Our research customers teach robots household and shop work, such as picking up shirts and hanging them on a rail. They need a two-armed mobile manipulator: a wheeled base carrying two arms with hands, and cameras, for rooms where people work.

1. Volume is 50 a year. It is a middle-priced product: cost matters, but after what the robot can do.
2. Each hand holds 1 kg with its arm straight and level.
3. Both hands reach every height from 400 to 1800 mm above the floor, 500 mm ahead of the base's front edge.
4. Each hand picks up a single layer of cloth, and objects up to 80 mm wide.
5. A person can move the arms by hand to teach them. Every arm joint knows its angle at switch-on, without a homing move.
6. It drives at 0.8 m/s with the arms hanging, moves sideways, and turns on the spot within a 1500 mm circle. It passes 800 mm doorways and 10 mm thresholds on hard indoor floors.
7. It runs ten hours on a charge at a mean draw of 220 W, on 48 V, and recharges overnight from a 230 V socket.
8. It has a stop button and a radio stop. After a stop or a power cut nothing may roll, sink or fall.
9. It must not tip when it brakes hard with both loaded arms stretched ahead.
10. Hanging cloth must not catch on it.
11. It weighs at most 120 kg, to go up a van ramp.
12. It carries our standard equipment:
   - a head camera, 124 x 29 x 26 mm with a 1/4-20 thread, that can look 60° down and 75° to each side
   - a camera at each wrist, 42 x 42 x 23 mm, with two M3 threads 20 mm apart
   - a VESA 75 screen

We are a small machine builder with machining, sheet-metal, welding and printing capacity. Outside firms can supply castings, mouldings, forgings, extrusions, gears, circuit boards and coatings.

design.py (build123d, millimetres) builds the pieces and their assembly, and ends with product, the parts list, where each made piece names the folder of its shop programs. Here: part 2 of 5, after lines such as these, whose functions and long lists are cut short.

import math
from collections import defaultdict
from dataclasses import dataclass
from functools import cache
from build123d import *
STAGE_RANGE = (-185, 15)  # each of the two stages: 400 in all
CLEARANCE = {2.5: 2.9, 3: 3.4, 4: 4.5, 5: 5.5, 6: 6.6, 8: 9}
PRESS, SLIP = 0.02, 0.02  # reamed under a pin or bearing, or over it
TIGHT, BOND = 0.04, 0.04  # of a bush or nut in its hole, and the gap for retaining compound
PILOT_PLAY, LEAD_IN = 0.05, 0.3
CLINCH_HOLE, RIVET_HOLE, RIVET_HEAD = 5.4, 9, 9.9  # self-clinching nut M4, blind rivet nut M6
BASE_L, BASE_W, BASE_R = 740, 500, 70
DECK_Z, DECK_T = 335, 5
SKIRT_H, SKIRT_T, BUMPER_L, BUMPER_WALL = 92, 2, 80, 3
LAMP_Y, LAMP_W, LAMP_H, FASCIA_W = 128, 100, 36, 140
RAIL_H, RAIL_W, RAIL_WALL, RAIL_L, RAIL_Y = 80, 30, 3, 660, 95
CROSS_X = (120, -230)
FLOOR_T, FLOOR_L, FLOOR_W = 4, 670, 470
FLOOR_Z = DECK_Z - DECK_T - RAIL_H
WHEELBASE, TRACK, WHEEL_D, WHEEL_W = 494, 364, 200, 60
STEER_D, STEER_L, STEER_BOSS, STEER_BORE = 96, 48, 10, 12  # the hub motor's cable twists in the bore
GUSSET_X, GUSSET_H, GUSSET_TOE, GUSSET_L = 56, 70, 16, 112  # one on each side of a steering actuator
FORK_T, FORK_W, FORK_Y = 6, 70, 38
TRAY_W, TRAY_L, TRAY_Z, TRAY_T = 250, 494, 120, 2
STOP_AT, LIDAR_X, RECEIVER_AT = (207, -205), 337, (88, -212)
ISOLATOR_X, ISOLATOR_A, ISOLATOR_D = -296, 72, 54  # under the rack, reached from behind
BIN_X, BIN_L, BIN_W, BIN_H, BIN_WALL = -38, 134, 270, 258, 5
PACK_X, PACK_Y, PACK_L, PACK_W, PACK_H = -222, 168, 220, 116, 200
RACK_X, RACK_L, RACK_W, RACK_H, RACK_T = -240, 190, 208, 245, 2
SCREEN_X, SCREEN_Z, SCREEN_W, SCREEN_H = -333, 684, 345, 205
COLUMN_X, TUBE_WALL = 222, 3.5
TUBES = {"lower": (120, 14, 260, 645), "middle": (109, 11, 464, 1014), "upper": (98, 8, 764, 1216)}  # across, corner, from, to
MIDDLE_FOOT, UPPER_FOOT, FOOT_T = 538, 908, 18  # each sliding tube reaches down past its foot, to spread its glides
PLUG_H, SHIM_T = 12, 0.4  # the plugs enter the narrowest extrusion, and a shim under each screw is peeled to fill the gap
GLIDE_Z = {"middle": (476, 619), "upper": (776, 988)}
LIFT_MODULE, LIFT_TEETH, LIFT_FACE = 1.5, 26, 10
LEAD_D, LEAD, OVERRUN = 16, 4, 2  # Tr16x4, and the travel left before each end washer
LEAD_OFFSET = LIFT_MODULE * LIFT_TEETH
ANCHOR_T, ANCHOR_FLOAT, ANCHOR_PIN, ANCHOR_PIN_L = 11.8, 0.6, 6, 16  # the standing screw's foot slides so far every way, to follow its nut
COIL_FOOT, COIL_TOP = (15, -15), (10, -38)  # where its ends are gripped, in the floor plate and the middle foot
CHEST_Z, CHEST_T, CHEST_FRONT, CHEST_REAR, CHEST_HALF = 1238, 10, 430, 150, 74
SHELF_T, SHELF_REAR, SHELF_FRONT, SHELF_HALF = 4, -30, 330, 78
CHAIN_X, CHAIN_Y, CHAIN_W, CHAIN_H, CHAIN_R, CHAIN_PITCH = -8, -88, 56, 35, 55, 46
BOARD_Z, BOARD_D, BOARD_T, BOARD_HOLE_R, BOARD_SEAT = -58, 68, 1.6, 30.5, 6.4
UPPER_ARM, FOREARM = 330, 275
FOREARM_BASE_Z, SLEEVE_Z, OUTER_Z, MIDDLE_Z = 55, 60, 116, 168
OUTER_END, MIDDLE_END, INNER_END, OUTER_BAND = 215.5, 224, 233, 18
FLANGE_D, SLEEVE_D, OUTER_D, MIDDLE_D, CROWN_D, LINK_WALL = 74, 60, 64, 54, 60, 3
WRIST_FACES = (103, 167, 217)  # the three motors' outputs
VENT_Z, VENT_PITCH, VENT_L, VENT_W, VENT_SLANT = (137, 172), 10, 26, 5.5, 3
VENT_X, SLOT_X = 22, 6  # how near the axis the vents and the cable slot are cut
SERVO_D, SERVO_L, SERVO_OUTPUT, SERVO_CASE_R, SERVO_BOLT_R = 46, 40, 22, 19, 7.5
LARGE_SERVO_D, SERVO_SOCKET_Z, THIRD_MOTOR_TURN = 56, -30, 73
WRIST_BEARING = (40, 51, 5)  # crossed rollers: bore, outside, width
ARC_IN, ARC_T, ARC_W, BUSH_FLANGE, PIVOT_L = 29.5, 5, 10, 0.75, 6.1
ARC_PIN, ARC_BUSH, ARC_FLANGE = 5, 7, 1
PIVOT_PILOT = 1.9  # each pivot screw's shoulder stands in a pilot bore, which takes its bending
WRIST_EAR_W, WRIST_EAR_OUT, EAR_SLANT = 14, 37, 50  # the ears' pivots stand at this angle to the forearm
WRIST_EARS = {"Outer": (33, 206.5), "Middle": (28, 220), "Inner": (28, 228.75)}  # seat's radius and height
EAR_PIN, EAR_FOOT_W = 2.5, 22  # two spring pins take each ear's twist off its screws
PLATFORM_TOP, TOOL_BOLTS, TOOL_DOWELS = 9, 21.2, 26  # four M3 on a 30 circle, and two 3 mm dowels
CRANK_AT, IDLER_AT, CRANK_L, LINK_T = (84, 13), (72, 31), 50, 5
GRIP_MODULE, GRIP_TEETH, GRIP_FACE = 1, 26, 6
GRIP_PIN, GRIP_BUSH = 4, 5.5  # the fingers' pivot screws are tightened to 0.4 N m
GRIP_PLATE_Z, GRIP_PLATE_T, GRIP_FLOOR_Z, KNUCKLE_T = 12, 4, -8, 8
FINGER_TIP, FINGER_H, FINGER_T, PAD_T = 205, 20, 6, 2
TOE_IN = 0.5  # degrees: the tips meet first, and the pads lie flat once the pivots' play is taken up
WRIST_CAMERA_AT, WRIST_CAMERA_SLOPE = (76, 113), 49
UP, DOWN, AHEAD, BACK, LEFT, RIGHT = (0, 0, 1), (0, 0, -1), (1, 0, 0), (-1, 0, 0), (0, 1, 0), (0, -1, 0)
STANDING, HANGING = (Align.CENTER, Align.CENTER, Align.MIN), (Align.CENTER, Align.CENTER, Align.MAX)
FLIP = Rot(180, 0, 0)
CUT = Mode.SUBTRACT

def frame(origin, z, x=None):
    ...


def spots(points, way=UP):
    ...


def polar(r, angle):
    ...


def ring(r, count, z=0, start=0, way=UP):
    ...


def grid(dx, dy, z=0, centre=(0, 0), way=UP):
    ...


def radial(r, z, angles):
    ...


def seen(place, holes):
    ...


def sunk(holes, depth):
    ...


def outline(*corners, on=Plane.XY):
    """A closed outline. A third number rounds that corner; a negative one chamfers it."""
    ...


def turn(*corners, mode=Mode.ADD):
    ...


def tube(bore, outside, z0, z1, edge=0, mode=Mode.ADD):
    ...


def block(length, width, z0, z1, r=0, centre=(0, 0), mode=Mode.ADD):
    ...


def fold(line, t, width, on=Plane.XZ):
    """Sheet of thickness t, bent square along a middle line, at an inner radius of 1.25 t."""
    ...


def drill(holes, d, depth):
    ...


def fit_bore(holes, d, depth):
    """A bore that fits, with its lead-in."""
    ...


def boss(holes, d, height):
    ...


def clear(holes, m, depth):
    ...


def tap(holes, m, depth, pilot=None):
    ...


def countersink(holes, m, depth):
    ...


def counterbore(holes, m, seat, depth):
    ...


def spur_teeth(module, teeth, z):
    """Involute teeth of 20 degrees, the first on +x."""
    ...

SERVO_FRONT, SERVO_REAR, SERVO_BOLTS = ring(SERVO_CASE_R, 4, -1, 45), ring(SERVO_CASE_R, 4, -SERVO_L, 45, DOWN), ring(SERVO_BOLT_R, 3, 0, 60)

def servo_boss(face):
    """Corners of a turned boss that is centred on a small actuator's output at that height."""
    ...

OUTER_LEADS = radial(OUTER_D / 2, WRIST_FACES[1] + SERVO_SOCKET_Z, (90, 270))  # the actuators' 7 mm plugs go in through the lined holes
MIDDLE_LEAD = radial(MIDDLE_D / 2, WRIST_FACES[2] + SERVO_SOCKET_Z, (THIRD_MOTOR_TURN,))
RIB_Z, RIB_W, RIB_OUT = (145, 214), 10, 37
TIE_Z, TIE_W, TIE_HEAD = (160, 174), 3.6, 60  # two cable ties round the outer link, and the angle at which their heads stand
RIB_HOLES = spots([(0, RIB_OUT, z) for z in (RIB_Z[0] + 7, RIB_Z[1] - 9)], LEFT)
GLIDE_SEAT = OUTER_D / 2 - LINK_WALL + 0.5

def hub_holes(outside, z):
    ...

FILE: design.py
def make_outer_hub():
    face, plug, seat = WRIST_FACES[0], OUTER_D / 2 - LINK_WALL - 0.03, (WRIST_BEARING[0] - BOND) / 2
    with BuildPart() as hub:
        turn(*servo_boss(face), (12.5, OUTER_Z - 8), (seat, OUTER_Z - 8, -0.4), (seat, OUTER_Z - 1), (21.5, OUTER_Z - 1), (21.5, OUTER_Z), (plug, OUTER_Z), (plug, OUTER_Z + 8, -0.5), (16, OUTER_Z + 8), (16, face + 7), (0, face + 7))
        clear(sunk(seen(Pos(0, 0, face), SERVO_BOLTS), -7), 3, 7)
        tap(sunk(hub_holes(OUTER_D, OUTER_Z), LINK_WALL), 3, 7)
    return hub.part


def make_middle_hub():
    face, plug = WRIST_FACES[1], MIDDLE_D / 2 - LINK_WALL - 0.03
    with BuildPart() as hub:
        turn(*servo_boss(face), (12.5, MIDDLE_Z), (plug, MIDDLE_Z), (plug, MIDDLE_Z + 8, -0.5), (13, MIDDLE_Z + 8), (13, face + 5), (0, face + 5))
        clear(sunk(seen(Pos(0, 0, face), SERVO_BOLTS), -5), 3, 5)
        tap(sunk(hub_holes(MIDDLE_D, MIDDLE_Z), LINK_WALL), 3, 7)
    return hub.part


def ear_holes(link):
    return spots([(WRIST_EAR_OUT, y, WRIST_EARS[link][1]) for y in (-3.6, 3.6)], AHEAD)


def ear_pins(link):
    z = WRIST_EARS[link][1]
    pair = [(0, z + k * 6) for k in (1, -1)] if link == "Outer" else [(k * 8.7, z) for k in (1, -1)]
    return [frame((WRIST_EAR_OUT, y, z), AHEAD, UP) for y, z in pair]


def ear_seat(link, z0, z1, depth):
    """A flat on +x with two threads and two pin holes, for that link's ear."""
    seat = WRIST_EARS[link][0]
    block(10, 30, z0, z1, centre=(seat + 5, 0), mode=CUT)
    tap(sunk(ear_holes(link), WRIST_EAR_OUT - seat), 3, depth)
    drill(sunk(ear_pins(link), WRIST_EAR_OUT - seat), EAR_PIN, depth)


def make_outer_link():
    r, bore, web, band = OUTER_D / 2, OUTER_D / 2 - LINK_WALL, OUTER_Z + 8, OUTER_END - OUTER_BAND
    with BuildPart() as link:
        turn((bore, OUTER_Z, -0.4), (r, OUTER_Z, -0.5), (r, 165), (r - 0.8, 167), (r, 169), (r, band - 2), (r + 2, band), (r + 2, OUTER_END, -0.5), (GLIDE_SEAT, OUTER_END, -0.4),
             (GLIDE_SEAT, OUTER_END - 5), (bore, OUTER_END - 5), (bore, web + 3), (13, web + 3), (13, web), (bore, web))
        for side, rows in ((1, VENT_Z), (-1, VENT_Z[:1])):
            with BuildSketch(Plane.YZ.offset(side * VENT_X)):
                with Locations([(0, z + k * VENT_PITCH) for z in rows for k in range(3)]):
                    SlotOverall(VENT_L, VENT_W, rotation=VENT_SLANT)
            extrude(amount=side * 12, mode=CUT)
        with Locations((-r, 0, WRIST_FACES[2] + SERVO_SOCKET_Z)):  # the third motor's cable swings in this slot
            Box(2 * (r - SLOT_X), 2 * OUTER_D, 11, mode=CUT)
        drill(OUTER_LEADS, 10, 5)
        tap(RIB_HOLES, 3, RIB_OUT - bore + 0.5, RIB_OUT - bore + 0.5)
        ear_seat("Outer", band - 2, OUTER_END, 6)
        countersink(hub_holes(OUTER_D, OUTER_Z), 3, LINK_WALL + 1)
        countersink(sunk(seen(Pos(0, 0, WRIST_FACES[1]), SERVO_REAR), -3), 3, 3)
    return link.part


def make_forearm_rib():
    """Along the top of the outer link; cable ties pass under it."""
    r, band = OUTER_D / 2, OUTER_END - OUTER_BAND
    with BuildPart() as rib:
        extrude(outline((r - 1, RIB_Z[0]), (RIB_OUT, RIB_Z[0], -2), (RIB_OUT, RIB_Z[1], -1), (r - 1, RIB_Z[1]), on=Plane.YZ), RIB_W / 2, both=True)
        turn((0, RIB_Z[0]), (r, RIB_Z[0]), (r, band - 2.3), (r + 2, band - 0.3), (r + 2, RIB_Z[1]), (0, RIB_Z[1]), mode=CUT)
        for z in TIE_Z:
            tube(0, OUTER_D + 4, z - 0.2, z + TIE_W + 0.2, mode=CUT)
        countersink(RIB_HOLES, 3, RIB_OUT - r + 1)
    return rib.part


def make_middle_link():
    r, bore, web = MIDDLE_D / 2, MIDDLE_D / 2 - LINK_WALL, WRIST_FACES[2] - 1
    with BuildPart() as link:
        turn((bore, MIDDLE_Z, -0.4), (r, MIDDLE_Z, -0.5), (r, web), (CROWN_D / 2, web), (CROWN_D / 2, MIDDLE_END, -0.4), (13, MIDDLE_END), (13, web), (bore, web))
        drill(MIDDLE_LEAD, 10, 5)  # cable way
        ear_seat("Middle", web, MIDDLE_END, 6)
        countersink(hub_holes(MIDDLE_D, MIDDLE_Z), 3, LINK_WALL + 1)
        countersink(sunk(seen(Pos(0, 0, WRIST_FACES[2]) * Rot(0, 0, THIRD_MOTOR_TURN), SERVO_FRONT), web - MIDDLE_END), 3, MIDDLE_END - web)
    return link.part


def make_inner_link():
    face, under = WRIST_FACES[2], MIDDLE_END + 0.5
    with BuildPart() as link:
        turn(*servo_boss(face), (12.5, under), (CROWN_D / 2, under), (CROWN_D / 2, INNER_END, -0.4), (0, INNER_END))
        counterbore(sunk(seen(Pos(0, 0, face), SERVO_BOLTS), face - INNER_END), 3, 6, INNER_END - face)
        drill(ring(20.5, 6, INNER_END)[1:], 12, INNER_END - under)
        tap([Pos(0, 0, INNER_END)], 5, 10)
        ear_seat("Inner", under, INNER_END, 6)
    return link.part


def make_wrist_glide():  # shut in between the outer link's step and the middle link's crown
    with BuildPart() as glide:
        bore, seat = MIDDLE_D / 2 + 0.075, GLIDE_SEAT + 0.04
        turn((bore, OUTER_END - 5), (seat, OUTER_END - 5), (seat, OUTER_END, -LEAD_IN), (bore, OUTER_END, -LEAD_IN))
    return glide.part


EAR_FACE = ARC_IN + ARC_T + ARC_FLANGE
EAR_PIVOT = Pos(0, 0, FOREARM) * Rot(0, -EAR_SLANT, 0) * Pos(0, 0, -EAR_FACE)


def pivot_seats(holes, d=ARC_PIN, depth=6.2):
    drill(holes, d, PIVOT_PILOT)
    tap(sunk(holes, PIVOT_PILOT), d - 1, depth)


def make_wrist_ear(link):
    seat, height = WRIST_EARS[link]
    x, z, (dx, dz) = EAR_PIVOT.position.X, EAR_PIVOT.position.Z, polar(5.5, EAR_SLANT)
    strip = max(seat, CROWN_D / 2 + 1)
    heel = height - (4 if strip > seat else 8.5)
    with BuildPart() as ear:
        side = outline((WRIST_EAR_OUT, heel), (WRIST_EAR_OUT, z + dz, 2), (x + dx, z + dz), (x - dx, z - dz), (strip, z - dz - (strip - x + dx) * 0.6, 3), (strip, heel), on=Plane.XZ)
        extrude(side, WRIST_EAR_W / 2, both=True)
        if strip > seat:
            block(WRIST_EAR_OUT - seat, EAR_FOOT_W, heel, height + 4, centre=((WRIST_EAR_OUT + seat) / 2, 0))
        countersink(ear_holes(link), 3, WRIST_EAR_OUT - seat)
        drill(ear_pins(link), EAR_PIN, WRIST_EAR_OUT - seat)
        pivot_seats([EAR_PIVOT])
    return ear.part


def make_wrist_arc():
    """A quarter circle about the wrist's centre, with its pivots on x and y."""
    out, end = ARC_IN + ARC_T, ARC_W / 2
    with BuildPart() as arc:
        extrude(outline((ARC_IN, -end), (out, -end), (out, out, out - end), (-end, out), (-end, ARC_IN), (ARC_IN, ARC_IN, ARC_IN - end)), ARC_W / 2, both=True)
        drill([frame((out, 0, 0), AHEAD), frame((0, out, 0), LEFT)], ARC_BUSH, ARC_T)
    return arc.part


PLATFORM_PIVOTS = radial(ARC_IN - ARC_FLANGE, 0, (0, 120, 240))
TOOL_HOLES, TOOL_PINS = grid(TOOL_BOLTS, TOOL_BOLTS, -5, way=DOWN), grid(TOOL_DOWELS, 0, PLATFORM_TOP)


def make_wrist_platform():
    with BuildPart() as platform:
        with BuildSketch(Plane.XY.offset(-5)) as star:
            Circle(20)
            with PolarLocations((ARC_IN - ARC_FLANGE) / 2, 3):
                Rectangle(ARC_IN - ARC_FLANGE, 10)
            fillet([v for v in star.vertices() if math.hypot(v.X, v.Y) < 21], 3.5)
        extrude(amount=PLATFORM_TOP + 5)
        fit_bore([frame((0, 0, -5), DOWN)], 18, 12)  # the ball's socket
        counterbore(TOOL_HOLES, 3, 7, PLATFORM_TOP + 5)
        drill(TOOL_PINS, 3 - PRESS, PLATFORM_TOP + 5)
        pivot_seats(PLATFORM_PIVOTS)
    return platform.part


def make_ball_stud():  # about the ball's centre
    foot = INNER_END - FOREARM
    with BuildPart() as stud:
        turn((0, foot - 8), (2.5, foot - 8, -0.5), (2.5, foot), (4, foot), (4, foot + 4), (2.8, foot + 5), (2, -14), (2, -3), (0, -3))
        Sphere(5)
    return stud.part


def make_ball_socket():  # the ball and the three arcs keep it on its floor
    with BuildPart() as socket:
        tube(0, 18 + TIGHT, -2, 7, 0.5)
        Sphere(5.06, mode=CUT)
    return socket.part


# ================================================================ gripper
NECK_END, NECK_HALF, NECK_TONGUE = 58, 16, 36
GRIP_SERVO = frame((*CRANK_AT, GRIP_PLATE_Z + GRIP_PLATE_T - 1), DOWN, LEFT)
GRIP_FLOOR_TOP = -BUSH_FLANGE
GRIP_TOP, NECK_T, PLATE_SCREW_X = GRIP_PLATE_Z + GRIP_PLATE_T, GRIP_PLATE_Z - GRIP_FLOOR_TOP, 53
TOP_HOLES, FLOOR_HOLES = grid(0, 20, GRIP_TOP, (PLATE_SCREW_X, 0)), grid(0, 20, GRIP_FLOOR_Z, (PLATE_SCREW_X, 0), DOWN)
BRACKET_HOLES, WASHER_T = grid(0, 20, GRIP_TOP, (44, 0)), 0.5
NECK_DOWELS, NECK_DOWEL_L = grid(13, 0, GRIP_PLATE_Z, (48, 0)), 20  # through the neck and into both plates: they take the cranks' pull
SPINDLE = [Pos(CRANK_AT[0], -CRANK_AT[1], GRIP_TOP)]  # the driven gear's pin, from plate to plate
CRANK_HOLES = ring(SERVO_BOLT_R, 3, 0, 60, DOWN)
KNUCKLE_Z = -BUSH_FLANGE - KNUCKLE_T / 2
FINGER_HOLES = spots([(x, PAD_T + 0.1 - CRANK_AT[1], 0) for x in (12, 22)], RIGHT)  # from the knuckle's inner pivot
FINGER_L, FINGER_EYES = FINGER_TIP - CRANK_AT[0] - CRANK_L, (34, 47)
FINGER_PLACE = Pos(FINGER_L, -CRANK_AT[1], 0) * Rot(0, 0, -TOE_IN) * Pos(-FINGER_L, CRANK_AT[1], 0)
CAMERA_PLACE = Pos(WRIST_CAMERA_AT[0], 0, WRIST_CAMERA_AT[1]) * Rot(0, -WRIST_CAMERA_SLOPE, 0)
CAMERA_HOLES, BRACKET_FOOT = grid(0, 20), 8
CAMERA_SOCKETS, PLUG_BOOT = {k: frame((0, k * 21, -12), (0, k, 0), UP) for k in (1, -1)}, frame((25, 0, 5), AHEAD)


def make_gripper_neck():
    with BuildPart() as neck:
        with BuildSketch(Plane.XZ):
            add(outline((PLATFORM_TOP, -18), (20, -18), (NECK_TONGUE - 3.5, GRIP_FLOOR_Z), (NECK_TONGUE - 3.5, GRIP_FLOOR_TOP, 5.4), (NECK_END, GRIP_FLOOR_TOP), (NECK_END, GRIP_PLATE_Z), (NECK_TONGUE - 4, GRIP_PLATE_Z, 10), (20, 18), (PLATFORM_TOP, 18)))
            with Locations((27, 1)):
                Circle(6, mode=CUT)
        extrude(amount=NECK_HALF, both=True)
        tap(seen(frame((0, 0, 0), AHEAD, UP), sunk(TOOL_HOLES, PLATFORM_TOP + 5)), 3, 7)
        dowels = seen(frame((0, 0, 0), AHEAD, UP), [pin * FLIP for pin in TOOL_PINS])
        drill(dowels, 3 + SLIP, 5)
        drill(dowels, 2.8, 5.5)
        tap(sunk(TOP_HOLES + BRACKET_HOLES, GRIP_PLATE_T), 3, NECK_T, NECK_T)
        drill(NECK_DOWELS, 3 - PRESS, NECK_T)
    return neck.part


def gripper_plan(z):
    x, y = NECK_TONGUE + 2, IDLER_AT[1] + 7
    return outline((x, -NECK_HALF), (IDLER_AT[0] - 8, -y, 8), (CRANK_AT[0] + 22, -y, 20), (CRANK_AT[0] + 22, y, 20), (IDLER_AT[0] - 8, y, 8), (x, NECK_HALF), on=Plane.XY.offset(z))


def make_gripper_top():
    with BuildPart() as plate:
        extrude(gripper_plan(GRIP_PLATE_Z), GRIP_PLATE_T, dir=UP)
        block(3.5, 34, LINK_T + BUSH_FLANGE, GRIP_PLATE_Z, centre=(CRANK_AT[0] + 22 - 3.5 / 2, 0))  # keeps fingers out of the gears
        drill([Pos(*CRANK_AT, GRIP_TOP)], SERVO_OUTPUT + 1, GRIP_PLATE_T)
        countersink(sunk(seen(GRIP_SERVO, SERVO_FRONT), -GRIP_PLATE_T) + TOP_HOLES, 3, GRIP_PLATE_T)
        drill(SPINDLE, GRIP_PIN + SLIP, GRIP_PLATE_T)
        drill(sunk(NECK_DOWELS, -GRIP_PLATE_T), 3 + SLIP, GRIP_PLATE_T)
        clear(BRACKET_HOLES, 3, GRIP_PLATE_T)
    return plate.part


def make_gripper_floor():
    thick = GRIP_FLOOR_TOP - GRIP_FLOOR_Z
    with BuildPart() as plate:
        extrude(gripper_plan(GRIP_FLOOR_Z), thick, dir=UP)
        block(30, 28, GRIP_FLOOR_Z + 2.5, GRIP_FLOOR_TOP, 10, (CRANK_AT[0], CRANK_AT[1] - 3), CUT)  # saves weight
        pivot_seats(grid(0, 2 * IDLER_AT[1], GRIP_FLOOR_TOP, (IDLER_AT[0], 0)), GRIP_PIN)
        drill(sunk(SPINDLE, GRIP_TOP - GRIP_FLOOR_TOP), GRIP_PIN - PRESS, thick)
        drill(sunk(NECK_DOWELS, NECK_T), 3 + SLIP, thick)
        countersink(FLOOR_HOLES, 3, thick)
    return plate.part


def make_grip_gear(driving):
    """On z = 0, over its crank. The driving gear is screwed to the motor; the other and its crank have a bush each, on a pin that both plates hold."""
    top = GRIP_SERVO.position.Z - LINK_T if driving else GRIP_FACE
    with BuildPart() as gear:
        extrude(spur_teeth(GRIP_MODULE, GRIP_TEETH, 0), GRIP_FACE, dir=UP)
        if driving:
            tube(0, SERVO_OUTPUT, GRIP_FACE, top)
        drill([Pos(0, 0, top)], GRIP_BUSH, top)
        holes = ring(SERVO_BOLT_R, 3, top, 60 if driving else 60 - 180 / GRIP_TEETH)  # half a tooth apart
        clear(holes, 3, top) if driving else tap(holes, 3, top, top)
    return gear.part


def make_grip_link(crank):
    with BuildPart() as link:
        with BuildSketch() as plan:
            with Locations((CRANK_L / 2, 0)):
                SlotCenterToCenter(CRANK_L, 10)
            if crank:
                Circle(11.5)
                fillet([v for v in plan.vertices() if 0 < v.X < 12], 4)
            with Locations((CRANK_L / 2 + 3 * crank, 0)):
                SlotOverall(26 - 6 * crank, 4, mode=CUT)
        extrude(amount=LINK_T)
        fit_bore(spots([(0, 0, 0), (CRANK_L, 0, 0)], DOWN), GRIP_BUSH, LINK_T)
        if crank:
            countersink(CRANK_HOLES, 3, LINK_T)
    return link.part


def make_knuckle():
    """About its inner pivot; turned over, it serves the other finger."""
    dx, dy, seat = IDLER_AT[0] - CRANK_AT[0], IDLER_AT[1] - CRANK_AT[1], PAD_T + 0.1 + FINGER_T - CRANK_AT[1]
    toe, heel = (tuple(point(FINGER_PLACE, (x, seat, 0))[:2]) for x in (27, -4))
    with BuildPart() as knuckle:
        extrude(outline(toe, (toe[0], seat + 6, 2), (10, seat + 7, 8), (dx + 1, dy + 8, 4), (dx - 8, dy + 1, 4), (*heel, 3)), KNUCKLE_T / 2, both=True)
        for k in (1, -1):
            pivot_seats(spots([(0, 0, k * KNUCKLE_T / 2), (dx, dy, k * KNUCKLE_T / 2)], (0, 0, k)), GRIP_PIN)
        tap(sunk(seen(FINGER_PLACE, FINGER_HOLES), FINGER_T), 3, 8, 8)
    return knuckle.part


def finger_plan(y, start):
    h = FINGER_H / 2
    return outline((start, -h + 3), (36, -h, 30), (FINGER_L - 24, -h, 30), (FINGER_L, -1.5), (FINGER_L, 1.5), (FINGER_L - 24, h, 30), (36, h, 30), (start, h - 3), on=Plane.XZ.offset(-y))


def make_finger():
    face = PAD_T + 0.1 - CRANK_AT[1]
    with BuildPart() as finger:
        extrude(finger_plan(face, 5), FINGER_T, dir=LEFT)
        extrude(outline((30, face + FINGER_T), (FINGER_L + 1, face + 2), (FINGER_L + 1, face + 10), (30, face + 10)), FINGER_H, both=True, mode=CUT)
        countersink(FINGER_HOLES, 3, FINGER_T)
        drill(spots([(x, face, 0) for x in FINGER_EYES], RIGHT), 5, FINGER_T)
    return finger.part


def make_finger_pad():
    with BuildPart() as pad:
        extrude(finger_plan(0.1 - CRANK_AT[1], 28), PAD_T, dir=LEFT)
        drill(spots([(x, 0.1 - CRANK_AT[1], 0) for x in FINGER_EYES], RIGHT), 5, PAD_T)
    return pad.part


def make_camera_bracket():
    foot, (dx, dz) = GRIP_TOP, polar(1, WRIST_CAMERA_SLOPE)
    on_plate = lambda along, over: (WRIST_CAMERA_AT[0] + along * dx - over * dz, WRIST_CAMERA_AT[1] + along * dz + over * dx)
    with BuildPart() as bracket:
        extrude(outline((39, foot), (57, foot), on_plate(-25, 0), on_plate(20, 0), on_plate(20, 4), (*on_plate(-28, 4), 4), (49, foot + BRACKET_FOOT, 2), (39, foot + BRACKET_FOOT), on=Plane.XZ), 15, both=True)
        with BuildSketch(Plane.YZ.offset(48)):  # ladder windows
            with Locations([(y, z) for y in (-6.5, 6.5) for z in (43, 73)]):
                RectangleRounded(8, 25, 2)
        extrude(amount=15, mode=CUT)
        with BuildSketch(Plane(CAMERA_PLACE)):
            RectangleRounded(30, 9, 2)
        extrude(amount=4, mode=CUT)
        drill(sunk(BRACKET_HOLES, -BRACKET_FOOT), 6.1, BRACKET_FOOT)  # for two bonded sleeves, which take the screws' load off the nylon
        clear(sunk(seen(CAMERA_PLACE, CAMERA_HOLES), -4), 3, 4)
    return bracket.part


def make_wrist_camera():  # 42 x 42 x 23, two M3 20 apart in its back
    with BuildPart() as camera:
        block(42, 42, -23, 0, 7)
        block(36, 36, -23, -22, 5, mode=CUT)
        drill(CAMERA_HOLES, 3, 6)
        with Locations(*CAMERA_SOCKETS.values()):  # one on each side, so that it serves both hands
            Box(2, 12, 6, align=HANGING, mode=CUT)
    return camera.part


def make_camera_plug():
    """Its cable leaves along x, at a right angle."""
    with BuildPart() as plug:
        block(12, 18, 0, 11, 2)
        fillet(plug.edges().group_by(Axis.Z)[-1], 1.5)
        block(2 + TIGHT, 12 + TIGHT, -5.5, 0)
        with Locations(PLUG_BOOT):
            Cone(4.5, 3, 20, align=HANGING)
        drill([PLUG_BOOT], 4, 8)
    return plug.part


def make_wrist_camera_glass():
    with BuildPart() as glass:
        block(36, 36, -23, -22, 5)
        drill(grid(0, 18, -23, way=DOWN), 8, 0.4)
    return glass.part


def make_gripper_board():
    with BuildPart() as board:
        Cylinder(SERVO_D / 2, BOARD_T, align=STANDING)
        drill(ring(SERVO_CASE_R, 2, BOARD_T, 45), 3.2, BOARD_T)
    return board.part


# ================================================================ base
UNDER_DECK, UNDER_FLOOR = DECK_Z - DECK_T, FLOOR_Z - FLOOR_T
CORNERS = {"front left": (1, 1), "front right": (1, -1), "rear left": (-1, 1), "rear right": (-1, -1)}
STEER_HOLES = ring(39, 4, UNDER_FLOOR, 45, DOWN)
FORK_TOP = FLOOR_Z - STEER_BOSS
FORK_HOLES = ring(14, 4, FORK_TOP - FORK_T, 45, DOWN)
AXLE_HOLES = seen(frame((0, -FORK_Y - FORK_T, WHEEL_D / 2), RIGHT, AHEAD), ring(18, 4, 0, 45))
RAIL_HOLES = spots([(x, 0, DECK_Z) for x in (-300, -20, 300)])
COLUMN_HOLES = spots([(COLUMN_X + x, y, UNDER_FLOOR) for x, y in ((44, 0), (-44, 0), (0, 44), (0, -44))], DOWN)
CABLE_WAY_Y, FLOOR_LEAD_X = 31, 153  # through the cross members, and where the lift motor's cable dives under the floor
FLOOR_LEAD, COLUMN_LEAD = spots([(FLOOR_LEAD_X, -CABLE_WAY_Y, UNDER_FLOOR), (COLUMN_X + COIL_FOOT[0], COIL_FOOT[1], UNDER_FLOOR)], DOWN)
FORK_LEAD_Z = 208
FORK_LEADS = [frame((0, 0, FORK_TOP - FORK_T), DOWN)] + spots([(0, -FORK_Y - FORK_T, z) for z in (FORK_LEAD_Z, WHEEL_D / 2)], RIGHT)  # the hub motor's cable turns with the fork
CROSS_LEADS = [frame((x - RAIL_W / 2, -k * CABLE_WAY_Y, FLOOR_Z + RAIL_H / 2), BACK) for x, k in ((CROSS_X[0], 1), (CROSS_X[1], 1), (CROSS_X[1], -1))]
ISOLATOR_T = 6
ISOLATOR_HOLES = grid(ISOLATOR_A - 14, ISOLATOR_A - 14, ISOLATOR_T)
TRAY_HOLES = grid(TRAY_W + 22, 330, UNDER_FLOOR - TRAY_T, way=DOWN)
BASE_PACK_HOLES = grid(170, 320, TRAY_Z, way=DOWN)
DOOR_HOLES = [frame((k * TRAY_W / 2, TRAY_L / 2 - 15, z), (k, 0, 0)) for k in (-1, 1) for z in (TRAY_Z + 25, UNDER_FLOOR - 25)]
SKIRT_HOLES = spots([(x, BASE_W / 2 - 14, DECK_Z) for x in (-270, -60, 60, 270)])
BUMPER_HOLES = spots([(BASE_L / 2 - 10, 60, DECK_Z), (BASE_L / 2 - 10, 170, DECK_Z), (BASE_L / 2 - BUMPER_L + 10, BASE_W / 2 - 10, DECK_Z)])
STAY_W, STAY_T = 20, 5
STAY_X = [COLUMN_X + k * (TUBES["lower"][0] + STAY_W) / 2 for k in (1, -1)]
STAY_HOLES = grid(0, 110, STAY_T)
LIDAR_PLATE_T = 4
LIDAR_PLATE_HOLES, LIDAR_HOLES = grid(0, 82, LIDAR_PLATE_T), grid(48, 36, way=DOWN)
STOP_HOLES = spots([(-24, -17, 2.5), (24, 17, 2.5)])
BIN_HOLES = spots([(-38, y, BIN_WALL) for y in (-120, 120)] + [(40, -120, BIN_WALL)])
BIN_LEAD_Y = 117.5
HATCHES, HATCH_T = {"Front hatch": (70, 80, 160), "Rear hatch": (-164, 116, 152)}, 3  # x, length, width
RACK_FOOT = 26
RACK_HOLES = grid(RACK_L - 40, 0, RACK_T, (0, -16))  # from a leg's outer face
RACK_SHELF_T = 3
PACK_CHEEK_X, PACK_CHEEK_T, PACK_SOCKET_X = 48, 2, -68  # from the pack's middle
CHEEK_HOLES, CHEEK_FOOT_HOLES = spots([(x, PACK_CHEEK_T, 160) for x in (-45, 45)], LEFT), grid(90, 0, PACK_CHEEK_T, (0, 15))
POWER_BOARD_L, POWER_BOARD_W, POWER_SPACER = 100, 70, 8
POWER_HOLES = grid(POWER_BOARD_L - 10, POWER_BOARD_W - 10, BOARD_T)
BASE_BOARD_AT, GATEWAY_SOCKET_X = (52, 0), -30
# bought gear in cases with two ears: length, width, height
CASES = {"Contactor": (44, 44, 58), "Main fuse": (80, 34, 30), "Safety relay": (70, 45, 60), "Computer supply": (70, 58, 32), "Stop receiver": (66, 50, 32),
         "Network switch": (96, 60, 27), "Lift controller": (56, 66, 30), "Chest supply": (70, 58, 32), "Brake clamp": (60, 34, 20), "Chest gateway": (56, 36, 22)}
SMALL_EARS = ("Network switch", "Lift controller", "Chest supply", "Chest gateway")  # M3; the others take M4
PANEL = {"Contactor": (-62, -42), "Computer supply": (-58, 42), "Safety relay": (-157, -50), "Main fuse": (-160, 38), "Brake clamp": (40, -58)}  # all fuses lie under the hatches
CASE_EAR_T = 3


def case_ears(name):
    return grid(CASES[name][0] + 12, 0, CASE_EAR_T)


def corner_place(corner):
    x, y = CORNERS[corner]
    return Pos(x * WHEELBASE / 2, y * TRACK / 2, 0) * Rot(0, 0, 0 if y > 0 else 180)


def on_deck(x, y, angle=0):
    return Pos(x, y, DECK_Z) * Rot(0, 0, angle)


RACK_LEGS = [on_deck(RACK_X, k * RACK_W / 2, 0 if k > 0 else 180) for k in (1, -1)]
PACK_CHEEKS = [on_deck(PACK_X + PACK_CHEEK_X, k * (PACK_Y + PACK_W / 2), 0 if k > 0 else 180) for k in (1, -1)]
BUMPERS = [("left", Rot(0, 0, 0), 1), ("right", Rot(0, 0, 0), -1), ("left", Rot(0, 0, 180), 1), ("right", Rot(0, 0, 180), -1)]
DECK_LEADS = {"rack": (-185, 0, 44), "bin": (CHAIN_X, BIN_LEAD_Y, 21), "stop": (STOP_AT[0], -128, 12), "lidar": (255, -124, 12), "receiver": (30, -178, 12), "lift": (70, 55, 20),
              "battery": (-88, -156, 18), "charger": (-88, 156, 18)}
HATCH_LEADS = {"Front hatch": "lift", "Rear hatch": "rack"}


def behind(holes, depth):
    """Where self-clinching nuts sit, on the far side of the sheet."""
    return [hole * FLIP for hole in sunk(holes, depth)]


def hatch_holes(name):
    x, length, width = HATCHES[name]
    return grid(length - 30, width - 12, HATCH_T, (x, 0))


def bumper_holes(side):
    return spots([(h.position.X, side * h.position.Y, h.position.Z) for h in BUMPER_HOLES])

def make_floor_plate():
    with BuildPart() as plate:
        block(FLOOR_L, FLOOR_W, UNDER_FLOOR, FLOOR_Z, 55)
        for side in (1, -1):
            block(230, 104, UNDER_FLOOR, FLOOR_Z, 20, (0, side * 168), CUT)
        block(72, 140, UNDER_FLOOR, FLOOR_Z, 15, (-286, 0), CUT)
        for corner in CORNERS:
            drill([corner_place(corner) * Pos(0, 0, FLOOR_Z)], 46, FLOOR_T)
            clear(seen(corner_place(corner), STEER_HOLES), 5, FLOOR_T)
        clear(COLUMN_HOLES, 8, FLOOR_T)
        drill([FLOOR_LEAD, COLUMN_LEAD], 12, FLOOR_T)
        drill(seen(Pos(COLUMN_X, 0, 0), ring(17, 6, FLOOR_Z, 15)[:5]), 8, FLOOR_T)  # air for the lift motor
        tap(sunk(TRAY_HOLES, TRAY_T), 4, FLOOR_T, FLOOR_T)
        tap(sunk(seen(Pos(*BASE_BOARD_AT, FLOOR_Z), POWER_HOLES), BOARD_T), 3, FLOOR_T, FLOOR_T)
        for name, at in PANEL.items():
            tap(sunk(seen(Pos(*at, FLOOR_Z), case_ears(name)), CASE_EAR_T), 4, FLOOR_T, FLOOR_T)
    return plate.part


def make_gusset():
    """It ties a corner of the floor plate to its rail; x runs outward from the rail's side."""
    with BuildPart() as gusset:
        extrude(outline((0, 0, -5), (GUSSET_L, 0), (GUSSET_L, GUSSET_TOE, -8), (60, GUSSET_TOE, 20), (6, GUSSET_H), (0, GUSSET_H)), FLOOR_T / 2, both=True)
    return gusset.part


def box_tube(length):
    with BuildSketch(Plane.YZ) as section:
        RectangleRounded(RAIL_W, RAIL_H, RAIL_WALL * 1.5)
        RectangleRounded(RAIL_W - 2 * RAIL_WALL, RAIL_H - 2 * RAIL_WALL, RAIL_WALL / 2, mode=CUT)
    extrude(section.sketch, length / 2, both=True)


RAIL_LEADS = (-110, 0, 70)
RAIL_NUTS = spots([(hole.position.X, 0, RAIL_H / 2) for hole in RAIL_HOLES])


def make_rail():
    with BuildPart() as rail:
        box_tube(RAIL_L)
        drill(RAIL_NUTS, RIVET_HOLE, RAIL_WALL)
        with Locations(*RAIL_NUTS):
            Cone(RIVET_HOLE / 2, RIVET_HEAD / 2, (RIVET_HEAD - RIVET_HOLE) / 2, align=HANGING, mode=CUT)
        drill(spots([(x, RAIL_W / 2, 0) for x in RAIL_LEADS], LEFT), 25, RAIL_W)  # cable ways
    return rail.part


def make_cross_member():
    with BuildPart() as member:
        box_tube(2 * RAIL_Y - RAIL_W)
        drill(spots([(x, RAIL_W / 2, 0) for x in (-CABLE_WAY_Y, CABLE_WAY_Y)], LEFT), 25, RAIL_W)  # cable ways
    return member.part


def make_deck():
    with BuildPart() as deck:
        block(BASE_L, BASE_W, UNDER_DECK, DECK_Z, BASE_R)
        with Locations((COLUMN_X, 0, UNDER_DECK)):
            column_prism("lower", -0.5, DECK_T, CUT)
        for x, length, width in (*HATCHES.values(), (BIN_X, BIN_L, 160)):  # service openings
            block(length - 16, width - 28, UNDER_DECK, DECK_Z, 6, (x, 0), CUT)
        for name, (x, y, d) in DECK_LEADS.items():
            if name not in HATCH_LEADS.values():
                drill([on_deck(x, y)], d, DECK_T)
        countersink([Pos(0, k * RAIL_Y, 0) * hole for hole in RAIL_HOLES for k in (1, -1)], 6, DECK_T)
        countersink(SKIRT_HOLES + seen(Rot(0, 0, 180), SKIRT_HOLES), 4, DECK_T)
        countersink([end * hole for _, end, side in BUMPERS for hole in bumper_holes(side)], 4, DECK_T)
        drill([on_deck(ISOLATOR_X, 0)], ISOLATOR_D + 1, DECK_T)
        small = [(on_deck(ISOLATOR_X, 0), ISOLATOR_HOLES), (on_deck(LIDAR_X, 0), LIDAR_PLATE_HOLES), (on_deck(*STOP_AT), STOP_HOLES), (on_deck(*RECEIVER_AT), case_ears("Stop receiver")), (on_deck(BIN_X, 0), BIN_HOLES)]
        small += [(leg, RACK_HOLES) for leg in RACK_LEGS] + [(cheek, CHEEK_FOOT_HOLES) for cheek in PACK_CHEEKS] + [(on_deck(0, 0), hatch_holes(name)) for name in HATCHES]
        for m, groups in ((4, small), (5, [(on_deck(x, 0), STAY_HOLES) for x in STAY_X])):
            tap([place * Pos(hole.position.X, hole.position.Y, 0) for place, holes in groups for hole in holes], m, DECK_T, DECK_T)
    return deck.part


def make_hatch(name):
    (x, length, width), (*lead, d) = HATCHES[name], DECK_LEADS[HATCH_LEADS[name]]
    with BuildPart() as hatch:
        block(length, width, 0, HATCH_T, 6, (x, 0))
        drill([Pos(*lead, HATCH_T)], d, HATCH_T)
        countersink(hatch_holes(name), 4, HATCH_T)
    return hatch.part


SKIRT_LINE = [(BASE_W / 2 - 24, UNDER_DECK - SKIRT_T / 2), (BASE_W / 2 - SKIRT_T / 2, UNDER_DECK - SKIRT_T / 2), (BASE_W / 2 - SKIRT_T / 2, UNDER_DECK - SKIRT_H)]


def make_side_panel():
    with BuildPart() as panel:
        fold(SKIRT_LINE, SKIRT_T, BASE_L - 2 * BUMPER_L - 1, Plane.YZ)
        drill(sunk(SKIRT_HOLES, DECK_T), CLINCH_HOLE, SKIRT_T)
    return panel.part


LAMP_Z = UNDER_DECK - 12 - LAMP_H / 2
FASCIA_H, RECESS = 30, 1.5
FASCIA_Z = LAMP_Z + (LAMP_H - FASCIA_H) / 2


def make_bumper(side):
    def plan(inset, z):
        x, y = BASE_L / 2 - inset, BASE_W / 2 - inset
        return outline((BASE_L / 2 - BUMPER_L, side * 0.25), (x, side * 0.25), (x, side * y, BASE_R - inset), (BASE_L / 2 - BUMPER_L, side * y), on=Plane.XY.offset(z))

    foot, chin = UNDER_DECK - SKIRT_H, UNDER_DECK - SKIRT_H + 22
    with BuildPart() as bumper:
        loft([plan(8, foot), plan(0, chin), plan(0, UNDER_DECK)], ruled=True)
        loft([plan(8 + BUMPER_WALL, foot), plan(BUMPER_WALL, chin), plan(BUMPER_WALL, UNDER_DECK - 8)], ruled=True, mode=CUT)
        extrude(plan(19, UNDER_DECK), 8, dir=DOWN, mode=CUT)
        with BuildSketch(Plane.YZ.offset(BASE_L / 2)):
            with Locations((side * LAMP_Y, LAMP_Z)):
                RectangleRounded(LAMP_W + 0.6, LAMP_H + 0.6, 6)
            with Locations((0, FASCIA_Z)):
                RectangleRounded(FASCIA_W + 0.6, FASCIA_H + 0.6, 4)
        extrude(amount=-RECESS, mode=CUT)
        drill([frame((BASE_L / 2, side * (LAMP_Y + 20), LAMP_Z), AHEAD)], 6, 4)
        drill(sunk(bumper_holes(side), DECK_T), 5, 8)  # heat-set inserts M4
    return bumper.part


def make_lamp_strip():
    with BuildPart() as lamp:
        block(LAMP_W, LAMP_H, 0, 4, 6)
        fillet(lamp.edges().group_by(Axis.Z)[-1], 1.5)
    return lamp.part


def make_fascia():
    with BuildPart() as fascia:
        block(FASCIA_W, FASCIA_H, 0, 2, 4)
    return fascia.part


def make_steering_case():
    with BuildPart() as case:
        turn((21.05, FLOOR_Z), (STEER_D / 2, FLOOR_Z, -1), (STEER_D / 2, FLOOR_Z + STEER_L - 10), (40, FLOOR_Z + STEER_L - 8), (40, FLOOR_Z + STEER_L, -2), (0, FLOOR_Z + STEER_L), (0, FLOOR_Z + 15), (21.05, FLOOR_Z + 15))
        drill([Pos(0, 0, FLOOR_Z + STEER_L)], STEER_BORE, STEER_L)
        drill(sunk(STEER_HOLES, FLOOR_T), 5, 10)
        drill(radial(STEER_D / 2, FLOOR_Z + 26, (0, 180)), 10, 8)  # power and CAN, in and on
    return case.part


def make_steering_output():
    with BuildPart() as output:
        tube(STEER_BORE, 42, FORK_TOP, FLOOR_Z + 15, 0.5)
        drill(sunk(FORK_HOLES, FORK_T), 6, 12)
    return output.part


FORK_LINE = [(26, FORK_TOP - FORK_T / 2), (-FORK_Y - FORK_T / 2, FORK_TOP - FORK_T / 2), (-FORK_Y - FORK_T / 2, WHEEL_D / 2 - 34)]


def make_fork():
    with BuildPart() as fork:
        fold(FORK_LINE, FORK_T, FORK_W, Plane.YZ)
        fillet(fork.edges().filter_by(Axis.Z).group_by(Axis.Y)[-1], 20)
        fillet(fork.edges().filter_by(Axis.Y).group_by(Axis.Z)[0], 30)
        clear(FORK_HOLES + AXLE_HOLES, 6, FORK_T)
        drill(FORK_LEADS, 12, FORK_T)
    return fork.part


WHEEL_PLACE = frame((0, 0, WHEEL_D / 2), LEFT, AHEAD)


def make_wheel_axle():
    with BuildPart() as axle:
        turn((5, -FORK_Y), (26, -FORK_Y, -0.5), (26, -20), (66, -20), (66, 18), (0, 18), (0, -25), (5, -25))  # with the stator
        drill(sunk(seen(WHEEL_PLACE.inverse(), AXLE_HOLES), FORK_T), 6, 12)
    return axle.part


def make_wheel_hub():
    half = WHEEL_W / 2
    with BuildPart() as hub:
        turn((26.05, 2 - half), (74, 2 - half, -2), (74, half - 2, -2), (60, half - 2), (54, half - 6), (24, half - 6), (20, half - 1, -1), (0, half - 1), (0, 18.05), (67, 18.05), (67, -20.05), (26.05, -20.05))
        drill(ring(66, 8, half - 2), 6, 2)
    return hub.part


def make_tyre():
    half, r = WHEEL_W / 2, WHEEL_D / 2
    with BuildPart() as tyre:
        turn((74, -half + 2), (78, -half), (r, -half, 12), (r, half, 12), (78, half), (74, half - 2))
        for z in (-9, 7):
            tube(WHEEL_D - 4, WHEEL_D + 2, z, z + 2, mode=CUT)
    return tyre.part


TRAY_LINE = [(k * x, z) for k, run in ((-1, 1), (1, -1)) for x, z in [(TRAY_W / 2 + 20, UNDER_FLOOR - TRAY_T / 2), (TRAY_W / 2 - TRAY_T / 2, UNDER_FLOOR - TRAY_T / 2), (TRAY_W / 2 - TRAY_T / 2, TRAY_Z + TRAY_T / 2)][::run]]
DOOR_LINE = [(k * (TRAY_W / 2 - 1.5 * TRAY_T), y) for k, run in ((-1, 1), (1, -1)) for y in [TRAY_L / 2 - 24, TRAY_L / 2 - TRAY_T / 2][::run]]
DOOR_H = UNDER_FLOOR - TRAY_Z - 10
DOOR_PLANE = Plane.XY.offset((UNDER_FLOOR + TRAY_Z) / 2)


def make_battery_tray():
    with BuildPart() as tray:
        fold(TRAY_LINE, TRAY_T, TRAY_L)
        clear(BASE_PACK_HOLES, 5, TRAY_T)
        clear(TRAY_HOLES + DOOR_HOLES + seen(Rot(0, 0, 180), DOOR_HOLES), 4, TRAY_T)
    return tray.part


def make_battery_door():
    with BuildPart() as door:
        fold(DOOR_LINE, TRAY_T, DOOR_H, DOOR_PLANE)
        drill(sunk(DOOR_HOLES, TRAY_T), CLINCH_HOLE, TRAY_T)
    return door.part


def make_base_battery():
    with BuildPart() as battery:
        block(220, 380, TRAY_Z + TRAY_T, TRAY_Z + TRAY_T + 100, 10)
        drill(sunk(BASE_PACK_HOLES, TRAY_T), 5, 10)
    return battery.part


def make_cased(name):
    length, width, height = CASES[name]
    with BuildPart() as case:
        block(length, width, 0, height, 4)
        chamfer(case.edges().group_by(Axis.Z)[-1], 1.5)
        block(length + 24, 16, 0, CASE_EAR_T, 4)
        clear(case_ears(name), 3 if name in SMALL_EARS else 4, CASE_EAR_T)
        block(length - 20, 8, height - 2, height, 1, (0, width / 2 - 9), CUT)  # row of terminals
    return case.part


def make_isolator():
    face = ISOLATOR_T + 12
    with BuildPart() as isolator:
        block(ISOLATOR_A, ISOLATOR_A, 0, ISOLATOR_T, 8)
        tube(0, ISOLATOR_D, -30, face, 1.5)
        turn((0, face), (23, face), (23, face + 5, 2), (0, face + 5))
        block(44, 12, face + 5, face + 20, 5)
        clear(ISOLATOR_HOLES, 4, ISOLATOR_T)
    return isolator.part


def make_power_board():
    with BuildPart() as board:
        block(POWER_BOARD_L, POWER_BOARD_W, 0, BOARD_T, 3)
        drill(POWER_HOLES, 3.2, BOARD_T)
    return board.part


def make_column_stay():
    with BuildPart() as stay:
        block(STAY_W, 170, 0, STAY_T, 5)
        with BuildSketch():
            with Locations((0, -50), (0, 50)):
                SlotOverall(56, CLEARANCE[5], rotation=90)
        extrude(amount=STAY_T, mode=CUT)
    return stay.part


def make_lidar_plate():
    with BuildPart() as plate:
        block(64, 96, 0, LIDAR_PLATE_T, 5)
        clear(LIDAR_PLATE_HOLES, 4, LIDAR_PLATE_T)
        countersink(LIDAR_HOLES, 3, LIDAR_PLATE_T)
    return plate.part


def make_lidar_body():  # 65 x 65 x 60 with its dome
    with BuildPart() as lidar:
        block(65, 65, 0, 34, 6)
        chamfer(lidar.edges().group_by(Axis.Z)[-1], 5)
        with Locations((0, 0, 5)):
            with GridLocations(7, 65, 7, 2):  # cooling fins
                Box(3, 4, 20, align=STANDING, mode=CUT)
        tube(0, 48, 34, 38)
        drill(LIDAR_HOLES, 3, 6)
    return lidar.part


def make_lidar_dome():
    with BuildPart() as dome:
        turn((0, 38), (21, 38), (21, 60, 19), (0, 60))
    return dome.part


STOP_A, STOP_BASE_H, STOP_H = 68, 27, 53


def make_stop_base():
    with BuildPart() as base:
        block(STOP_A, STOP_A, 0, STOP_BASE_H, 5)
        block(STOP_A - 5, STOP_A - 5, 2.5, STOP_BASE_H, 3.5, mode=CUT)
        clear(STOP_HOLES, 4, 2.5)
        drill([frame((0, STOP_A / 2, STOP_BASE_H / 2), LEFT)], 12, 3)
    return base.part


def make_stop_lid():
    with BuildPart() as lid:
        block(STOP_A, STOP_A, STOP_BASE_H, STOP_H, 5)
        fillet(lid.edges().group_by(Axis.Z)[-1], 2)
        block(STOP_A - 5, STOP_A - 5, STOP_BASE_H, STOP_H - 2.5, 3.5, mode=CUT)
        drill(grid(STOP_A - 13, STOP_A - 13, STOP_H), 6, 1.5)
        turn((0, STOP_H - 24), (14.5, STOP_H - 24), (14.5, STOP_H + 11, -1), (9.1, STOP_H + 11), (9.1, STOP_H + 5), (0, STOP_H + 5))  # collar and contacts
    return lid.part


def make_stop_head():
    with BuildPart() as head:
        turn((0, STOP_H + 5), (9, STOP_H + 5), (9, STOP_H + 20), (20, STOP_H + 22), (20, STOP_H + 36, 7), (0, STOP_H + 38))
    return head.part


LIFT_CONTROLLER_PLACE = frame((BIN_L / 2, 55, 185), AHEAD, LEFT)
BIN_LEAD = Pos(CHAIN_X - BIN_X, BIN_LEAD_Y, BIN_WALL)
CHAIN_FOOT_Y, CHAIN_TOP_Y = 80, 20
CHAIN_FOOT_HOLES = grid(24, 0, DECK_Z + BIN_WALL + 3, (CHAIN_X, CHAIN_FOOT_Y - 10))
CHAIN_TOP_HOLES = grid(24, 0, CHEST_Z + CHEST_T + SHELF_T + 3, (CHAIN_X, CHAIN_TOP_Y - 10))


def make_chain_bin():
    with BuildPart() as tub:
        block(BIN_L, BIN_W, 0, BIN_H, 6)
        block(BIN_L - 2 * BIN_WALL, BIN_W - 2 * BIN_WALL, BIN_WALL, BIN_H, 3, mode=CUT)
        clear(BIN_HOLES, 4, BIN_WALL)
        drill([BIN_LEAD], 20, BIN_WALL)
        drill(sunk(seen(LIFT_CONTROLLER_PLACE, case_ears("Lift controller")), CASE_EAR_T), 4, BIN_WALL)  # heat-set inserts M3
        drill(sunk(seen(on_deck(BIN_X, 0).inverse(), CHAIN_FOOT_HOLES), 3), 4, BIN_WALL)
    return tub.part


def make_cable_chain():
    top, foot = CHEST_Z + CHEST_T + SHELF_T + CHAIN_H / 2, DECK_Z + BIN_WALL + CHAIN_H / 2
    with BuildLine(Plane.YZ.offset(CHAIN_X)) as run:
        FilletPolyline((CHAIN_TOP_Y, top), (CHAIN_Y, top), (CHAIN_Y, foot), (CHAIN_FOOT_Y, foot), radius=CHAIN_R)
    path = run.wire()
    links = round(path.length / CHAIN_PITCH)
    at = lambda link: frame(path @ (link / links), path % (link / links), AHEAD)
    half = CHAIN_H / 2
    with BuildPart() as chain:
        for x in (CHAIN_X - CHAIN_W / 2, CHAIN_X + CHAIN_W / 2 - 5):  # side plates
            extrude(outline((CHAIN_TOP_Y, top + half), (CHAIN_Y - half, top + half, CHAIN_R + half), (CHAIN_Y - half, foot - half, CHAIN_R + half), (CHAIN_FOOT_Y, foot - half),
                            (CHAIN_FOOT_Y, foot + half), (CHAIN_Y + half, foot + half, CHAIN_R - half), (CHAIN_Y + half, top - half, CHAIN_R - half), (CHAIN_TOP_Y, top - half), on=Plane.YZ.offset(x)), 5, dir=AHEAD)
        with Locations(*[at(link + 0.5) * Pos(0, k * (half - 2.6), 0) for link in range(1, links - 1) for k in (1, -1)]):
            Box(CHAIN_W - 6, 3, 18)  # cross bars
        with Locations(*[at(link) * Pos(k * CHAIN_W / 2, 0, 0) for link in range(1, links) for k in (1, -1)]):
            Box(1.6, CHAIN_H + 2, 1.2, mode=CUT)  # joints between the links
        for holes in (CHAIN_TOP_HOLES, CHAIN_FOOT_HOLES):  # end brackets
            y, z = holes[0].position.Y, holes[0].position.Z
            block(CHAIN_W - 6, 20, z - 3, z, centre=(CHAIN_X, y))
            clear(holes, 3, 3)
    return chain.part


RACK_LINE = [(-RACK_FOOT, RACK_T / 2), (-RACK_T / 2, RACK_T / 2), (-RACK_T / 2, RACK_H - RACK_T / 2), (-RACK_FOOT, RACK_H - RACK_T / 2)]
RACK_TOP = DECK_Z + RACK_H + RACK_SHELF_T
SHELF_LINE = [(RACK_X + RACK_L / 2, RACK_TOP - RACK_SHELF_T / 2), (SCREEN_X - RACK_SHELF_T / 2, RACK_TOP - RACK_SHELF_T / 2), (SCREEN_X - RACK_SHELF_T / 2, RACK_TOP + 108)]
LEG_TOP_HOLES = grid(RACK_L - 70, 0, RACK_H, (0, -16))
RACK_TOP_HOLES = [leg * hole for leg in RACK_LEGS for hole in sunk(LEG_TOP_HOLES, -RACK_SHELF_T)]
VESA_HOLES = seen(frame((SCREEN_X, 0, RACK_TOP + 60), AHEAD), grid(75, 75))  # VESA 75
COMPUTER_AT, SWITCH_PLACE = (-275, 0), Pos(-179, -15, RACK_TOP) * Rot(0, 0, -90)  # the switch's sockets lie on the side away from the computer's plugs
PLUG_L = 40  # the longest plug, with its boot
COMPUTER_HOLES = grid(0, 100, RACK_TOP - RACK_SHELF_T, COMPUTER_AT, DOWN)


def make_rack_leg():
    with BuildPart() as leg:
        fold(RACK_LINE, RACK_T, RACK_L, Plane.YZ)
        with BuildSketch(Plane.XZ):
            with Locations((0, RACK_H / 2)):
                RectangleRounded(RACK_L - 70, RACK_H - 90, 12)
        extrude(amount=RACK_T, mode=CUT)
        clear(RACK_HOLES, 4, RACK_T)
        drill(LEG_TOP_HOLES, CLINCH_HOLE, RACK_T)
    return leg.part


def make_rack_shelf():
    with BuildPart() as shelf:
        fold(SHELF_LINE, RACK_SHELF_T, RACK_W)
        fillet(shelf.edges().filter_by(Axis.X).group_by(Axis.Z)[-1], 20)
        countersink(RACK_TOP_HOLES, 4, RACK_SHELF_T)
        clear(VESA_HOLES + COMPUTER_HOLES, 4, RACK_SHELF_T)
        tap(sunk(seen(SWITCH_PLACE, case_ears("Network switch")), CASE_EAR_T), 3, RACK_SHELF_T, RACK_SHELF_T)
    return shelf.part


def make_computer():
    with BuildPart() as computer:
        block(96, 172, RACK_TOP, RACK_TOP + 48, 10, COMPUTER_AT)
        chamfer(computer.edges().group_by(Axis.Z)[-1], 2)
        with Locations((*COMPUTER_AT, RACK_TOP + 48)):
            with GridLocations(8, 0, 7, 1):  # vents
                Box(3, 90, 3, mode=CUT)
        with Locations((COMPUTER_AT[0] + 48, COMPUTER_AT[1], RACK_TOP + 36)):
            with GridLocations(0, 22, 1, 5):  # sockets
                Box(8, 13, 6, mode=CUT)
        drill(sunk(COMPUTER_HOLES, RACK_SHELF_T), 4, 8)
    return computer.part


SCREEN_PLACE = frame((SCREEN_X - RACK_SHELF_T, 0, SCREEN_Z), BACK, LEFT)


def make_screen():
    with BuildPart() as screen:
        block(SCREEN_W, SCREEN_H, 0, 10, 3)
        block(SCREEN_W - 10, SCREEN_H - 14, 9, 10, mode=CUT)
        drill(sunk(seen(SCREEN_PLACE.inverse(), VESA_HOLES), RACK_SHELF_T), 4, 7)
    return screen.part


def make_screen_glass():
    with BuildPart() as glass:
        block(SCREEN_W - 13, SCREEN_H - 17, 9, 10)
    return glass.part


def pack_holes(side):
    return sunk(seen(Pos(PACK_CHEEK_X, side * PACK_W / 2, 0) * Rot(0, 0, 0 if side > 0 else 180), CHEEK_HOLES), PACK_CHEEK_T)


def make_deck_battery():
    with BuildPart() as pack:
        block(PACK_L, PACK_W, 0, PACK_H, 8)
        fillet(pack.edges().group_by(Axis.Z)[-1], 4)
        block(PACK_L - 50, PACK_W - 10, PACK_H, PACK_H + 62, 5, (-10, 3))  # head with the main switch and the gauge
        block(70, 60, PACK_H + 61, PACK_H + 62, 3, (30, -8), CUT)
        block(PACK_L + 2, PACK_W + 2, PACK_H - 15, PACK_H - 14, 9, mode=CUT)  # the lid's seam
        block(PACK_L - 2, PACK_W - 2, PACK_H - 15, PACK_H - 14, 7)
        for y in (-28, 18):  # two keys
            block(9, 30, PACK_H + 62, PACK_H + 65, 2, (70, y + 8))
        for z in (45, 165):  # the lid's catches
            block(6, 10, z - 13, z + 13, 1.5, (11 - PACK_L / 2, -PACK_W / 2 - 4))
        boss([frame((PACK_L / 2 - 27, k * 18, PACK_H + 34), AHEAD) for k in (1, -1)], 14, 9)  # capped sockets
        boss([frame((-40, -PACK_W / 2 - 10, 120), RIGHT)], 20, 11)  # lock
        boss([Pos(PACK_SOCKET_X, 0, PACK_H + 74)], 26, 12)
        drill(pack_holes(-1), 4, 8)
        drill([Pos(PACK_SOCKET_X, 0, PACK_H + 74)], 14, 20)
    return pack.part


def make_battery_gauge():
    with BuildPart() as gauge:
        block(70, 60, PACK_H + 61, PACK_H + 62.5, 3, (30, -8))
    return gauge.part


def make_battery_plug():
    with BuildPart() as plug:
        block(36, 16, 30, 150, 3, (-76, -PACK_W / 2 - 8))
        block(4, 4, 40, 140, centre=(-76, -PACK_W / 2 - 16), mode=CUT)
    return plug.part


def make_charger():
    with BuildPart() as charger:
        block(PACK_L, PACK_W, 0, PACK_H, 8)
        fillet(charger.edges().group_by(Axis.Z)[-1], 4)
        with Locations((0, 0, PACK_H)):
            with GridLocations(0, 14, 1, 6):  # cooling slots
                Box(PACK_L - 50, 5, 6, mode=CUT)
        drill(pack_holes(1), 4, 8)
        with Locations((-PACK_L / 2, 0, 60)):  # mains inlet IEC C14
            Box(34, 24, 16, mode=CUT)
            with Locations((10, -7, -2), (10, 0, 2), (10, 7, -2)):
                Box(15, 2, 4)
    return charger.part


PACK_CHEEK_LINE = [(23, PACK_CHEEK_T / 2), (PACK_CHEEK_T / 2, PACK_CHEEK_T / 2), (PACK_CHEEK_T / 2, 180)]


def make_pack_cheek():
    with BuildPart() as cheek:
        fold(PACK_CHEEK_LINE, PACK_CHEEK_T, 120, Plane.YZ)
        fillet(cheek.edges().filter_by(Axis.Y).group_by(Axis.Z)[-1], 8)
        clear(CHEEK_HOLES + CHEEK_FOOT_HOLES, 4, PACK_CHEEK_T)
    return cheek.part


# ================================================================ column, about its own axis
STANDING_SCREW, RISING_SCREW = polar(LEAD_OFFSET, 45), polar(LEAD_OFFSET, 225)
FOOT_Z = {"middle": MIDDLE_FOOT, "upper": UPPER_FOOT}
MOTOR_Z, NUT_GEAR_TOP = MIDDLE_FOOT + FOOT_T, MIDDLE_FOOT + 10.5
LIFT_GEAR_Z, LIFT_HUB, NUT_D, NUT_L, NUT_BOLTS = MIDDLE_FOOT - 5 - LIFT_FACE, 9, 22, 18, 29
# Both screws can pull as well as push: a circlip holds each bearing's inner ring, and two thick washers its outer ring.
CLIPS = {25: (23.9, 1.2, 3, 4.4, 2), 10: (9.6, 1, 1.8, 3.3, 1.5)}  # by shaft: groove, thickness, width, lug, eye
KEEPER_T = 1.6
KEEPERS = seen(Pos(*STANDING_SCREW, 0), ring(23, 2, MIDDLE_FOOT, 135, DOWN)) + seen(Pos(*RISING_SCREW, 0), ring(17.5, 2, MOTOR_Z, 135))
NUT_HOLES, UPPER_NUT_PLACE = grid(NUT_BOLTS, 0, -4, way=DOWN), Pos(*RISING_SCREW, UPPER_FOOT) * Rot(0, 0, 135)
LOWER_FOOT_TOP = TUBES["lower"][2] + PLUG_H
SCREW_SEAT = LOWER_FOOT_TOP + ANCHOR_T
STANDING_TOP, RISING_TOP = (z + STAGE_RANGE[1] + OVERRUN for z in (NUT_GEAR_TOP, UPPER_FOOT + NUT_L))
SCREW_FLAT = 5.3  # the standing screw is held from turning by a set screw on this flat
ANCHOR_PLACE = Pos(*STANDING_SCREW, LOWER_FOOT_TOP) * Rot(0, 0, 45)
ANCHOR_SCREW, ANCHOR_HOLES = radial(SCREW_FLAT + 8, ANCHOR_T - 4, (0,)), grid(0, 32)
ANCHOR_PILOT = ANCHOR_PIN_L - ANCHOR_T - 0.2  # the screws' heads stop 0.2 over the anchor
GUIDE_Z = (LOWER_FOOT_TOP - 14, MOTOR_Z + STAGE_RANGE[1] + 4)  # the cable's guide never leaves the middle foot
MIDDLE_FOOT_LEAD = frame((*COIL_TOP, MIDDLE_FOOT), DOWN)
LIFT_MOTOR_HOLES = ring(20, 4, MIDDLE_FOOT, 0, DOWN)
HEAD_HOLES = grid(130, 80, CHEST_Z + CHEST_T, (COLUMN_X + 25, 0))


def column_corners(stage, inset):
    across, corner = TUBES[stage][:2]
    a, b = across / 2 - inset, across / 2 - corner - inset * math.tan(math.pi / 8)
    return [(a, -b), (a, b), (b, a), (-b, a), (-a, b), (-a, -b), (-b, -a), (b, -a)]


def column_prism(stage, inset, height, mode=Mode.ADD):
    with BuildPart(mode=Mode.PRIVATE) as prism:
        extrude(outline(*column_corners(stage, inset)), height, dir=UP)
    add(prism.part, mode=mode)


def tube_holes(stage, top=False):
    across, _, z0, z1 = TUBES[stage]
    if stage in FOOT_Z and not top:
        return radial(across / 2, FOOT_Z[stage] + FOOT_T / 2, (0, 90, 180, 270))
    return [frame((k * across / 2, y, z1 - PLUG_H / 2 if top else z0 + PLUG_H / 2), (k, 0, 0)) for k in (1, -1) for y in (-28, 28)]


def shim_places(stage, top=False):
    return sunk(tube_holes(stage, top), TUBE_WALL + SHIM_T)


def glide_places(stage, walls=(0, 90, 180, 270)):
    return [frame((*polar(TUBES[stage][0] / 2, a), z), (*polar(1, a), 0), (*polar(1, a + 90), 0)) for a in walls for z in GLIDE_Z[stage]]


GLIDE_STUDS, GLIDE_ADJUSTERS = grid(20, 0), grid(50, 0)
TUBE_STEP = (TUBES["lower"][0] - TUBES["middle"][0]) / 2
